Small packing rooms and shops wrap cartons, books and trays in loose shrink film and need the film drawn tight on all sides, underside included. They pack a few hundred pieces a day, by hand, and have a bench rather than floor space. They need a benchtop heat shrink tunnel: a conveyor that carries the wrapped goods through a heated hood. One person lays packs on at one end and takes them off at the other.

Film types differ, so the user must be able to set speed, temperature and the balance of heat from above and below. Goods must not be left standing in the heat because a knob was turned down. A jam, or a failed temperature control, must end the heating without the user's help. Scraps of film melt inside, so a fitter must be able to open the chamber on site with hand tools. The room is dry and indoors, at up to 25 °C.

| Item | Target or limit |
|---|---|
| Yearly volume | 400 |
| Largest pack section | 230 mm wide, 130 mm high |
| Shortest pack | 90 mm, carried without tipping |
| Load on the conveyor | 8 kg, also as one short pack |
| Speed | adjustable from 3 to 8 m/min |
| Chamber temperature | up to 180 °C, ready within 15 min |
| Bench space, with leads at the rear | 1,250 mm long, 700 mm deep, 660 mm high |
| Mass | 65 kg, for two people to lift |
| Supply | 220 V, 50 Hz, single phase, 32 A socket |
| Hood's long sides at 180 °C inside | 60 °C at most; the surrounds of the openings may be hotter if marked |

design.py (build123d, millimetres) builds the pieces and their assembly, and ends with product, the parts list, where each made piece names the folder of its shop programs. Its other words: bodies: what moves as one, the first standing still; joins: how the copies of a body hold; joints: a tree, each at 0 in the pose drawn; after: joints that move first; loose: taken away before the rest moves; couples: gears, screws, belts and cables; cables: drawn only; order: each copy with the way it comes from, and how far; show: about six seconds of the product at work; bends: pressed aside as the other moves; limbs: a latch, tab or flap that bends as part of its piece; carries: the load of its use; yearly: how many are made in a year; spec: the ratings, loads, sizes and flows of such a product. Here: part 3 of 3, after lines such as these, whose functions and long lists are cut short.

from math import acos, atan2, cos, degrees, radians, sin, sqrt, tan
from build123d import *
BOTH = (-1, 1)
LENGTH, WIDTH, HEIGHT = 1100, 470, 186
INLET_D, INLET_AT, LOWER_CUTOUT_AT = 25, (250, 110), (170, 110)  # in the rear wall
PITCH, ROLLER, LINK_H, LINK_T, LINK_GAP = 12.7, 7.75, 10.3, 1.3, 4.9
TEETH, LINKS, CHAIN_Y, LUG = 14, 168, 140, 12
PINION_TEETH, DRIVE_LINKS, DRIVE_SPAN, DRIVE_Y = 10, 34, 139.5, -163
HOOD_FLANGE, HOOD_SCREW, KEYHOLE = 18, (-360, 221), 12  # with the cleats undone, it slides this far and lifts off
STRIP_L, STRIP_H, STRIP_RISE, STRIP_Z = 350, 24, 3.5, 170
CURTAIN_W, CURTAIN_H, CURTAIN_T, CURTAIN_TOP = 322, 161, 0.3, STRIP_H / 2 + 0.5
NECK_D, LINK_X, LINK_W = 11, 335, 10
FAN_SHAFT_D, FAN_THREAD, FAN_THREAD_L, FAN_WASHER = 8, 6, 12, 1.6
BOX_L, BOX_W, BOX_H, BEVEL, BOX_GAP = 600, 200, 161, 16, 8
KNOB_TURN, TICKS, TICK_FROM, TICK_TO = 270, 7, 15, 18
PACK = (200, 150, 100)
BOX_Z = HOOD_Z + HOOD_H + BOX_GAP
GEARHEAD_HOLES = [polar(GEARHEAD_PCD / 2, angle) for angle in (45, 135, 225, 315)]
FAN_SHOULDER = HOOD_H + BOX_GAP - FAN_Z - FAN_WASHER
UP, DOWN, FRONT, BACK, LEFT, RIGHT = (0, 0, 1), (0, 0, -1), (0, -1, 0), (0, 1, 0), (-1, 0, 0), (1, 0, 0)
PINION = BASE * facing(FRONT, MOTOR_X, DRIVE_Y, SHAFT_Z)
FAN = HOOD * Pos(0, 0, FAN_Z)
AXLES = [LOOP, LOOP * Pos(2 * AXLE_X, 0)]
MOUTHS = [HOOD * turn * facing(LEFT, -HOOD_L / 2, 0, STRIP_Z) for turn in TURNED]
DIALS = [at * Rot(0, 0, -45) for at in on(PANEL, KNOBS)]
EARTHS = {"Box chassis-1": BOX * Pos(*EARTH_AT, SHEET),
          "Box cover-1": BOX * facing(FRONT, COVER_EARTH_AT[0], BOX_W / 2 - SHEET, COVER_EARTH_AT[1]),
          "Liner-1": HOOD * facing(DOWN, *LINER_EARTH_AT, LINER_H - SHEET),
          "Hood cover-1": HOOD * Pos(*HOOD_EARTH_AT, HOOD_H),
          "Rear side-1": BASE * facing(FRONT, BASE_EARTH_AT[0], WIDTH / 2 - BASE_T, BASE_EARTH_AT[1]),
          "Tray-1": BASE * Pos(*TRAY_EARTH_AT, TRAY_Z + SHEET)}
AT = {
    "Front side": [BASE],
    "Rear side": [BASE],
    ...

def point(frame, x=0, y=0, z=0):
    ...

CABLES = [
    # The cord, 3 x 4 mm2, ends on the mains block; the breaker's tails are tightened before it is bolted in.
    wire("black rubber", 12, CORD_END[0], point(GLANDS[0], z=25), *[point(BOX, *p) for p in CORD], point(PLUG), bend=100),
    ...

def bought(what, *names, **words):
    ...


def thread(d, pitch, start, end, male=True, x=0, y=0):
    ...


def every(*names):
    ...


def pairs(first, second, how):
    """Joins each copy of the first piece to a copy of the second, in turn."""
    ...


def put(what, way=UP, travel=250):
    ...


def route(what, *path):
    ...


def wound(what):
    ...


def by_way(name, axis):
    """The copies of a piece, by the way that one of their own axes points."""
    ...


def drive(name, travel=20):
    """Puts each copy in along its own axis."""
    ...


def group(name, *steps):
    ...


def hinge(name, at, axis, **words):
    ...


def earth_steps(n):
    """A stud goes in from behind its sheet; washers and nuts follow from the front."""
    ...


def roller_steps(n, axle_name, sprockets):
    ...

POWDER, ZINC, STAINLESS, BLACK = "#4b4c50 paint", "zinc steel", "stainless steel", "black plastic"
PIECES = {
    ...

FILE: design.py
    **bought("ISO4026 M5x10", "Set screw"),
    **bought("ISO4026 M3x6", "Knob screw"),
    **bought("all-metal lock nut DIN 980 M6", "Fan nut", finish=ZINC, material="steel", threads=[thread(6, 1, 0, 6, False)]),
    **bought("ISO4032 M5", "Inner guard nut", "Outer guard nut", "Earth nut"),
    **bought("ISO4032 M4", "Upper link nut", "Lower link nut"),
    **bought("ISO10511 M4", "Bracket nut"),
    **bought("ISO4035 M5", "Set screw nut"),
    **bought("DIN137 M6", "Motor lock washer"),
    **bought("DIN137 M5", "Gearhead washer", "Fan motor washer"),
    **bought("DIN137 M4", "Upper link washer", "Lower link washer"),
    **bought("ISO4035 M8", "Thermocouple nut", "Pocket nut"),
    **bought("ISO4035 M10x0.75", "Cut-out nut"),

    **bought("ISO4035 M8x0.75", "Potentiometer nut"),

    **bought("ISO7089 M6", "Tension washer", "Motor washer", "Fan washer", finish=ZINC),
    **bought("toothed star washer DIN 6797 M5", "Earth washer", finish=ZINC, material="spring steel"),
    **bought("washer 8.4 x 20 x 1.5", "Axle washer", finish=ZINC, material="steel"),
    **bought("DIN6799 4", "Rod clip", finish="blackened steel"),
    **bought("circlip DIN 471 15 x 1", "Circlip", finish="blackened steel", material="spring steel", flexible=True),
    **bought("RIVET 3x2", "Rivet", finish="aluminium"),
    **bought("BEARING 6002", "Bearing outer", "Bearing inner"),
    **bought("FOOT 30x3", "Foot"),
    **bought("roller chain 083, 168 links, with rod lugs", "Front chain", "Rear chain", finish="blackened steel", material="steel", grams=1050),
    **bought("roller chain 083, 34 links", "Drive chain", finish="blackened steel", material="steel", grams=180),
    **bought("permanent-magnet DC gear motor 180 V 40 W, 72 rpm, frame 80", "Gearmotor", finish="grey paint", grams=2200,
             threads=[thread(5, 0.8, 0, -14, False, hole.X, hole.Y) for hole in GEARHEAD_HOLES]),
    **bought("permanent-magnet DC gear motor 180 V 40 W, 72 rpm, frame 80", "Gearmotor shaft", finish="steel", grams=25),
    **bought("long-shaft fan motor 220 V 30 W with capacitor, class H", "Fan motor", finish="grey paint", grams=1100),
    **bought("long-shaft fan motor 220 V 30 W with capacitor, class H", "Fan shaft", finish="steel", grams=30,
             threads=[thread(FAN_THREAD, 1, FAN_SHOULDER + FAN_THREAD_L, FAN_SHOULDER)]),
    **bought("quartz heater tube 220 V 750 W with ceramic ends", "Upper heater", "Lower heater", finish="white ceramic", material="ceramic",
             grams=130, threads=[thread(4, 0.7, s * (LINK_X + 7), s * LINK_X) for s in BOTH]),
    **bought("thermocouple type K, M8", "Thermocouple", finish=STAINLESS, material="stainless steel", threads=[thread(8, 1.25, 0, -10)]),
    **bought("capillary thermal cut-out 230 C, hand reset, 250 V 20 A", "Thermal cut-out", finish=ZINC, grams=90, threads=[thread(10, 0.75, 0, 9)]),
    # The lower bulb lies in the tubes' glow, up to 65 K over the oven, so its cut-out opens that much higher
    **bought("capillary thermal cut-out 300 C, hand reset, 250 V 20 A", "Lower thermal cut-out", finish=ZINC, grams=90,
             threads=[thread(10, 0.75, 0, 9)]),
    **bought("thermowell M8, bore 3.2", "Bulb pocket", finish=STAINLESS, material="stainless steel", threads=[thread(8, 1.25, 0, -10)]),
    **bought("steatite spacer 12 x 6 x 20", "Liner spacer", finish="white ceramic", material="ceramic"),
    **bought("silicone grommet 16 x 12", "Tray grommet", "Liner grommet", "Roof grommet", "Box grommet",
             finish="#b5482f rubber", material="silicone"),
    **bought("hot surface warning label", "Warning label", finish="#e3df6c plastic", material="PET"),
    **bought("digital thermostat controller 72 x 72, 220 V, type K, relay output", "Controller", "Controller clip", finish="#38363a plastic", material="ABS V0", grams=110),
    **bought("digital thermostat controller 72 x 72, 220 V, type K, relay output", "Red display", finish="#c03a44 plastic", grams=2),
    **bought("digital thermostat controller 72 x 72, 220 V, type K, relay output", "Green display", finish="#4fb0a5 plastic", grams=2),
    **bought("potentiometer 500k 2 W, shaft 6", "Potentiometer", finish="steel", grams=20, threads=[thread(8, 0.75, 0, 7)]),
    **bought("potentiometer 500k 2 W, shaft 6", "Potentiometer shaft", finish="steel", grams=4),
    **bought("skirted instrument knob 28, bore 6", "Knob", finish=BLACK, material="bakelite", threads=[
        {"male": False, "d": 3, "pitch": 0.5, "from": [0, -10, 11], "to": [0, -3, 11]}]),
    **bought("skirted instrument knob 28, bore 6", "Knob cap", finish="aluminium", material="aluminium"),
    **bought("rocker switch 250 V 16 A with lamp", "Switch", finish=BLACK, material="PA6"),
    **bought("rocker switch 250 V 16 A with lamp", "Heat rocker", finish="#f0a010 plastic", material="PC"),
    **bought("rocker switch 250 V 16 A with lamp", "Conveyor rocker", finish="#20b080 plastic", material="PC"),
    **bought("two-pole circuit breaker C32, 230 V", "Breaker", finish="white plastic", material="PA6", grams=210),
    **bought("two-pole circuit breaker C32, 230 V", "Breaker handle", finish="#e04848 plastic", material="PA6"),
    **bought("panel bezel for two modules", "Breaker frame", finish=BLACK, material="PA6"),
    **bought("cable gland M20 x 1.5", "Gland", finish="#dcdcdc plastic", material="PA6", threads=[thread(20, 1.5, 0, -10)]),
    **bought("lock nut M20 x 1.5", "Gland nut", finish="#dcdcdc plastic", material="PA6", threads=[thread(20, 1.5, 0, 6, False)]),
    **bought("mains plug IEC 60309, 230 V 32 A", "Plug", finish="blue plastic", material="PA6", grams=220),
    **bought("panel connector M25, 4 pins and earth, 250 V 20 A", "Base inlet", finish=BLACK, material="PA6", grams=30,
             threads=[thread(INLET_D, 1.5, 0, -18), thread(INLET_D, 1.5, 15, 3)]),
    **bought("lock nut M25 x 1.5", "Inlet nut", finish=BLACK, material="PA6", threads=[thread(INLET_D, 1.5, 0, 5, False)]),
    **bought("cable connector M25, 4 sockets and earth, 250 V 20 A", "Base coupler", finish=BLACK, material="PA6", grams=50,
             threads=[thread(INLET_D, 1.5, -10, 0, False)]),
    **bought("terminal block 2 x 10 mm2, 250 V 40 A", "Mains block", finish=BLACK, material="PA6", grams=40),
    **bought("fuse holder with fuse 10 x 38, 500 V gG 16 A", "Heater fuse", finish="white plastic", material="PA6", grams=60),
    **bought("contactor 32 A, coil 220 V", "Contactor", finish="grey plastic", material="PA6", grams=350),
    **bought("neutral terminal block 8 x 6 mm2, 40 A", "Terminal block", finish="blue plastic", material="PA6", grams=50),
    **bought("fuse holder with fuse 5 x 20, 250 V T 2 A", "Fuse holder", finish=BLACK, material="PA6", grams=10),
    **bought("triac BTA41-600B, insulated tab", "Triac", finish=BLACK, grams=5),
    **bought("carton in shrink film", "Pack", finish="#c9d6e0 plastic", material="card", grams=800, prop=True),
}

WALLS = ["Front side-1", "Idler end-1", "Drive end-1", "Rear side-1"]
NUT_WALLS = [*[WALLS[n] for n in (0, 1, 0, 1, 2, 0, 2, 0, 3, 2, 3, 2, 1, 3, 1, 3)], WALLS[0], WALLS[3]]
JOINS = [
    # MIG stitches on the base, TIG on the thinner sheet and the wheels; the studs are shot on
    *[[end, side, "weld"] for end in every("Idler end", "Drive end", "Cross member") for side in every("Front side", "Rear side")],
    *pairs("Tension guide", "Idler end", "weld"),
    *pairs("Tension guide", every("Rear side", "Front side"), "weld"),
    *pairs("Roof stiffener", "Hood cover", "weld"),
    *pairs("Bracket stud", "Box chassis", "weld"),
    *pairs("Hood end", "Hood cover", "weld"),
    *pairs("Hood cleat", ["Hood end-2"], "weld"),
    *pairs("Heater frame", "Liner", "weld"),
    *pairs("Heater bracket", "Tray", "weld"),
    *pairs("Sprocket", ["Sprocket tube-1"] * 2 + ["Sprocket tube-2"] * 3, "weld"),
    *pairs("Pinion", "Pinion hub", "weld"),
    *pairs("Base nut", NUT_WALLS, "press"),
    *pairs("Motor nut", "Motor bracket", "press"),
    *pairs("Hood nut", "Hood cover", "press"),
    *pairs("Roof nut", "Hood cover", "press"),
    *pairs("Liner nut", ["Roof stiffener-1"] * 2 + ["Roof stiffener-2"] * 2, "press"),
    *pairs("Frame nut", ["Heater frame-1"] * 2 + ["Heater frame-2"] * 2, "press"),
    *pairs("Fan motor nut", "Box chassis", "press"),
    *pairs("Cover nut", "Box chassis", "press"),
    *pairs("Ear nut", "Box chassis", "press"),
    *pairs("Standoff", "Box chassis", "press"),
    *pairs("Earth stud", list(EARTHS), "press"),
    *pairs("Bearing outer", "Sprocket tube", "press"),
    *pairs("Circlip", ["Idler axle-1", "Drive axle-1"], "snap"),
    *pairs("Sleeve", "Rod", "press"),  # stretched on with air
    *pairs("Foot", "Corner bracket", "glue"),
    *pairs("Rating plate", "Front side", "glue"),
    *pairs("Warning label", "Hood end", "glue"),
    *pairs("Switch", "Box cover", "snap"),
    *pairs("Breaker frame", "Box chassis", "snap"),
    *pairs("Breaker", "Breaker bracket", "snap"),
    *pairs("Triac", "Heater board", "solder"),
    *pairs("Insulation", "Liner", "rests"),
]

# Weldments are coated or plated once their welds and clinch parts are in, and leads go on while they can be reached
ORDER = [
    *[group(wall, put(wall), *[put(nut, at.z_axis.direction, 10) for nut, at, of in zip(every("Base nut"), AT["Base nut"], NUT_WALLS) if of == wall])
      for wall in WALLS],
    put("@Front side-1"), put("Cross member", BACK, 100), put("@Rear side-1", BACK, 100),
    group("idler end", put("@Idler end-1"), put("Tension guide", RIGHT, 50)),
    put("@idler end", LEFT, 100), put("@Drive end-1", RIGHT, 50),
    *earth_steps(5), *drive("Base inlet", 30), *drive("Inlet nut"), route("Lower thermal cut-out", (0, -35, 0), (0, 0, -150)),
    put("Cut-out nut-2", BACK, 20), put("Tray pan"), *drive("Tray screw"), put(every("Tray grommet")[2:], BACK, 10), put("Tray insulation"),
    group("lower heat", put("Tray"), put("Heater bracket"), *earth_steps(6), put(every("Tray grommet")[:2], BACK, 10),
          put("Bulb pocket-2", RIGHT, 100), put("Pocket nut-2", LEFT, 40), put("Lower heater"), *drive("Lower link", 10),
          *drive("Lower link washer", 10), *drive("Lower link nut", 10)),
    put("@lower heat"),
    roller_steps(1, "Idler axle", [(1, BACK), (2, FRONT)]),
    route("@roller 1", (27, 0, 0), (0, 0, -200)),
    *drive("Tension washer"), *drive("Tension screw", 90),
    roller_steps(2, "Drive axle", [(3, BACK), (4, FRONT), (5, FRONT)]),
    put("@roller 2", DOWN, 200), *drive("Axle washer"), *drive("Axle bolt", 30),
    put("Track"), put("Terminal cover"), *drive("Track screw"),
    wound("Rear chain"),
    *[step for n, (way, rods) in enumerate(by_way("Rod", "x_axis").items()) for step in (
        group(f"rods {n}", put(rods), put(by_way("Sleeve", "x_axis")[way], FRONT, 300)),
        route(f"@rods {n}", (0, -6, 0), Vector(way) * 130))],
    wound("Front chain"), *[put(clips, way, 130) for way, clips in by_way("Rod clip", "x_axis").items()],
    put("Chain shoe", DOWN, 50), *drive("Shoe screw", 60),
    group("pinion", put("Pinion hub"), put("Pinion", FRONT, 20)),
    group("gearmotor", put(every("Gearmotor", "Gearmotor shaft"))),
    group("drive", put("Motor bracket"), *drive("Motor nut", 10), put("@gearmotor", BACK, 50), *drive("Gearhead washer"),
          *drive("Gearhead screw"), route("@pinion", (0, -29, 0), (0, 0, 100)), put("Set screw-1"), put("Set screw nut-1")),
    route("@drive", (0, 18, 0), (0, 0, -150)), *drive("Motor washer"), *drive("Motor lock washer"), *drive("Motor screw"),
    wound("Drive chain"),
    put("Corner bracket", DOWN, 50), *drive("Corner screw"), put("Foot", DOWN, 10),
    # Hood, control box and fan are finished on the bench, open from below, and go on the base as one
    *[group(f"frame {n}", put(f"Heater frame-{n}"), put(every("Frame nut")[2 * n - 2:2 * n], UP, 10)) for n in (1, 2)],
    group("cage", put("Guard rail"), put(every("Inner guard nut")[:2], RIGHT, 30), put(every("Inner guard nut")[2:], LEFT, 30),
          put("@frame 1", RIGHT, 40), put("@frame 2", LEFT, 40), *drive("Outer guard nut")),
    group("upper heat", put("Liner"), put("@cage", RIGHT, 800), *earth_steps(3), put("Liner grommet", UP, 10),
          put(["Thermocouple-1", "Bulb pocket-1"], UP, 50), put(["Thermocouple nut-1", "Pocket nut-1"], DOWN, 50),
          *[route(tube, (0, y, 0), (0, 0, -250)) for tube, y in zip(every("Upper heater"), (35, -20, 20, -35))],
          *drive("Upper link", 70), *drive("Upper link washer"), *drive("Upper link nut"), put("Insulation"), put("Liner spacer")),
    *[group(f"stiffener {n}", put(f"Roof stiffener-{n}"), put(every("Liner nut")[2 * n - 2:2 * n], UP, 10)) for n in (1, 2)],
    group("hood", put("Hood cover"), *drive("Roof nut", 10), *earth_steps(4),
          *[route(nut, (0, 0, 10), (0, y, 0), (0, 0, -40)) for nut, y in zip(every("Hood nut"), (30, -30))],
          *[route(f"@stiffener {n}", (0, 0, -15), (x, 0, 0)) for n, x in ((1, -300), (2, 300))],
          put("Hood end-1", LEFT, 20), put("Hood end-2", RIGHT, 20), put("Hood cleat", RIGHT, 20), *drive("Hood screw"), put("Roof grommet", UP, 10)),
    group("breaker", put(every("Breaker", "Breaker handle")), put("Breaker bracket", RIGHT, 20)),
    *[group(f"board {n}", put(board), put(f"Triac-{n}")) for n, board in enumerate(every("Heater board"), 1)],
    group("chassis", put("Box chassis"), *drive("Fan motor nut", 10), *drive("Cover nut", 10), *drive("Ear nut", 10), *drive("Bracket stud"),
          put("Standoff", DOWN, 15), *earth_steps(1), put("Box grommet", UP, 10), put("Breaker frame", LEFT, 10),
          route("@breaker", (80, 0, 0), (0, 0, 170)), *drive("Bracket washer"), *drive("Bracket nut"),
          *drive("Gland"), *drive("Gland nut"), put(every("Contactor", "Terminal block", "Mains block", "Fuse holder", "Heater fuse")),
          *drive("Ear screw"), put("@board 1"), put("@board 2"), put("Speed board"), *drive("Board screw"), put("Heat sink"),
          *drive("Sink screw"), *drive("Triac screw"), put(every("Fan motor", "Fan shaft")), *drive("Fan motor washer"),
          *drive("Fan motor screw"), route("Thermal cut-out-1", (-40, 0, 0), (0, 0, 100)), put("Cut-out nut-1", RIGHT, 20)),
    group("top", put("@upper heat"), put("@hood"), *drive("Liner screw", 40), put("Spacer"), put("@chassis"), *drive("Box screw"),
          *[put(piece, DOWN) for piece in ("Fan washer-1", "Fan", "Fan washer-2", "Fan nut", "Grille")],
          put("Throat-1", RIGHT, 100), put("Throat-2", LEFT, 100), *drive("Frame screw")),
    route("@top", (KEYHOLE, 0, 0), (0, 0, 250)), *drive("Cleat screw"), *drive("Base coupler"),
    *[group(f"knob {n}", put([f"Knob-{n}", f"Knob cap-{n}"])) for n in (1, 2, 3)],
    group("cover", put("Box cover"), *earth_steps(2), put("Fascia", FRONT, 10), put("Rivet", FRONT, 10),
          put(every("Controller", "Red display", "Green display"), FRONT, 90), put("Controller clip", BACK, 80),
          put(["Switch-1", "Heat rocker-1"], FRONT, 40), put(["Switch-2", "Conveyor rocker-1"], FRONT, 40),
          *[put([f"Potentiometer-{n}", f"Potentiometer shaft-{n}"], BACK, 30) for n in (1, 2, 3)], *drive("Potentiometer nut"),
          *[put(f"@knob {n}", FRONT, 20) for n in (1, 2, 3)], *drive("Knob screw")),
    put("@cover"), *drive("Cover screw"),
    *drive("Curtain"), *drive("Inlet curtain"), *drive("Curtain strip"), *drive("Strip screw"), *drive("Rating plate"), *drive("Warning label"),
    put("Plug"), put("Pack", LEFT, 700),
]

DIAL_NAMES = ["upper heat", "lower heat", "speed"]
PACK_TRAVEL = 440
MOTOR_TURN = 360 / (PINION_TEETH * PITCH)  # degrees for 1 mm of chain
CURTAIN_ROOT = -STRIP_H / 2 - 3

product = {
    "name": "Heat shrink tunnel",
    "yearly": 400,
    "pieces": PIECES,
    "bodies": {
        "frame": ["Front side-1"],
        "motor": ["Gearmotor shaft-1", "Pinion hub-1", "Pinion-1", "Set screw-1", "Set screw nut-1"],
        "drive roller": ["Sprocket tube-2", "Sprocket-3", "Sprocket-4", "Sprocket-5", "Bearing outer-2", "Bearing outer-4"],
        "idler roller": ["Sprocket tube-1", "Sprocket-1", "Sprocket-2", "Bearing outer-1", "Bearing outer-3"],
        "fan": every("Fan shaft", "Fan", "Fan washer", "Fan nut"),
        **{name: [f"{piece}-{n + 1}" for piece in ("Potentiometer shaft", "Knob", "Knob cap", "Knob screw")] for n, name in enumerate(DIAL_NAMES)},
        "heat switch": ["Heat rocker-1"],
        "conveyor switch": ["Conveyor rocker-1"],
        "main switch": ["Breaker handle-1"],
        "pack": ["Pack-1"],
    },
    "joins": JOINS,
    "joints": [
        hinge("motor", PINION, BACK),
        hinge("drive roller", AXLES[1], BACK),
        hinge("idler roller", AXLES[0], BACK),
        hinge("fan", FAN, DOWN),
        *[hinge(name, DIALS[n], BACK, range=[-KNOB_TURN / 2 - 45, KNOB_TURN / 2 - 45],
                holds_by=[f"Potentiometer shaft-{n + 1}", f"Potentiometer-{n + 1}"]) for n, name in enumerate(DIAL_NAMES)],
        hinge("heat switch", AT["Heat rocker"][0], LEFT, range=[0, 19], holds_by=["Heat rocker-1", "Switch-1"]),
        hinge("conveyor switch", AT["Conveyor rocker"][0], LEFT, range=[0, 19], holds_by=["Conveyor rocker-1", "Switch-2"]),
        hinge("main switch", AT["Breaker handle"][0], BACK, range=[0, 70], holds_by=["Breaker handle-1", "Breaker-1"]),
        {"name": "feed", "type": "slide", "on": "frame", "moves": "pack", "at": AT["Pack"][0].position, "axis": RIGHT,
         "range": [(PACK[0] - LENGTH) / 2, (PACK[0] + LENGTH) / 2], "loose": True, "after": {"curtain": 80, "inlet curtain": 80}},
    ],
    "couples": [
        {"follows": "drive roller", "drive": "motor", "between": ["Sprocket-5", "Pinion-1"], "belt": "Drive chain-1", "ratio": PINION_TEETH / TEETH},
        {"follows": "idler roller", "drive": "drive roller", "between": ["Sprocket-1", "Sprocket-3"], "belt": "Rear chain-1", "ratio": 1},
        {"follows": "idler roller", "drive": "drive roller", "between": ["Sprocket-2", "Sprocket-4"], "belt": "Front chain-1", "ratio": 1},
    ],
    "limbs": [{"name": name.lower(), "of": f"{name}-1", "box": [[-CURTAIN_W, -CURTAIN_H, -1], [CURTAIN_W, CURTAIN_ROOT, 1]],
               "at": point(mouth, 0, CURTAIN_ROOT, CURTAIN_T / 2), "axis": FRONT, "range": [0, 80]}
              for name, mouth in zip(("Inlet curtain", "Curtain"), MOUTHS)],
    "bends": [[curtain, "Pack-1"] for curtain in every("Curtain", "Inlet curtain")],
    "cables": CABLES,
    "order": ORDER,
    "show": [
        {"move": {"main switch": 70}, "seconds": 0.5},
        {"move": {"conveyor switch": 19, "heat switch": 19}, "seconds": 0.4},
        {"light": True, "seconds": 0.3},
        {"move": {"upper heat": 60, "lower heat": 40, "speed": 80}, "seconds": 0.8},
        *[{"move": {"motor": fed * MOTOR_TURN, "fan": fed * 8, "feed": fed, "curtain": lift}, "seconds": seconds, "steady": True}
          for fed, lift, seconds in ((285, 0, 2), (335, 48, 0.4), (400, 70, 0.5), (PACK_TRAVEL, 70, 0.3))],
    ],
    "carries": [{"on": every("Sleeve")[58:69], "newtons": 100}],
    "spec": {
        "volts": 220, "watts": 5300, "size": [LENGTH, None, BOX_Z + BOX_H], "grams": 45000,
        "work": [{"drive": "motor", "by": "motor", "out": "drive roller", "travel": 250, "newtons": 1500, "rated": 3700}],
        "hot": {heater: 600 for heater in every("Upper heater", "Lower heater")},
    },
}
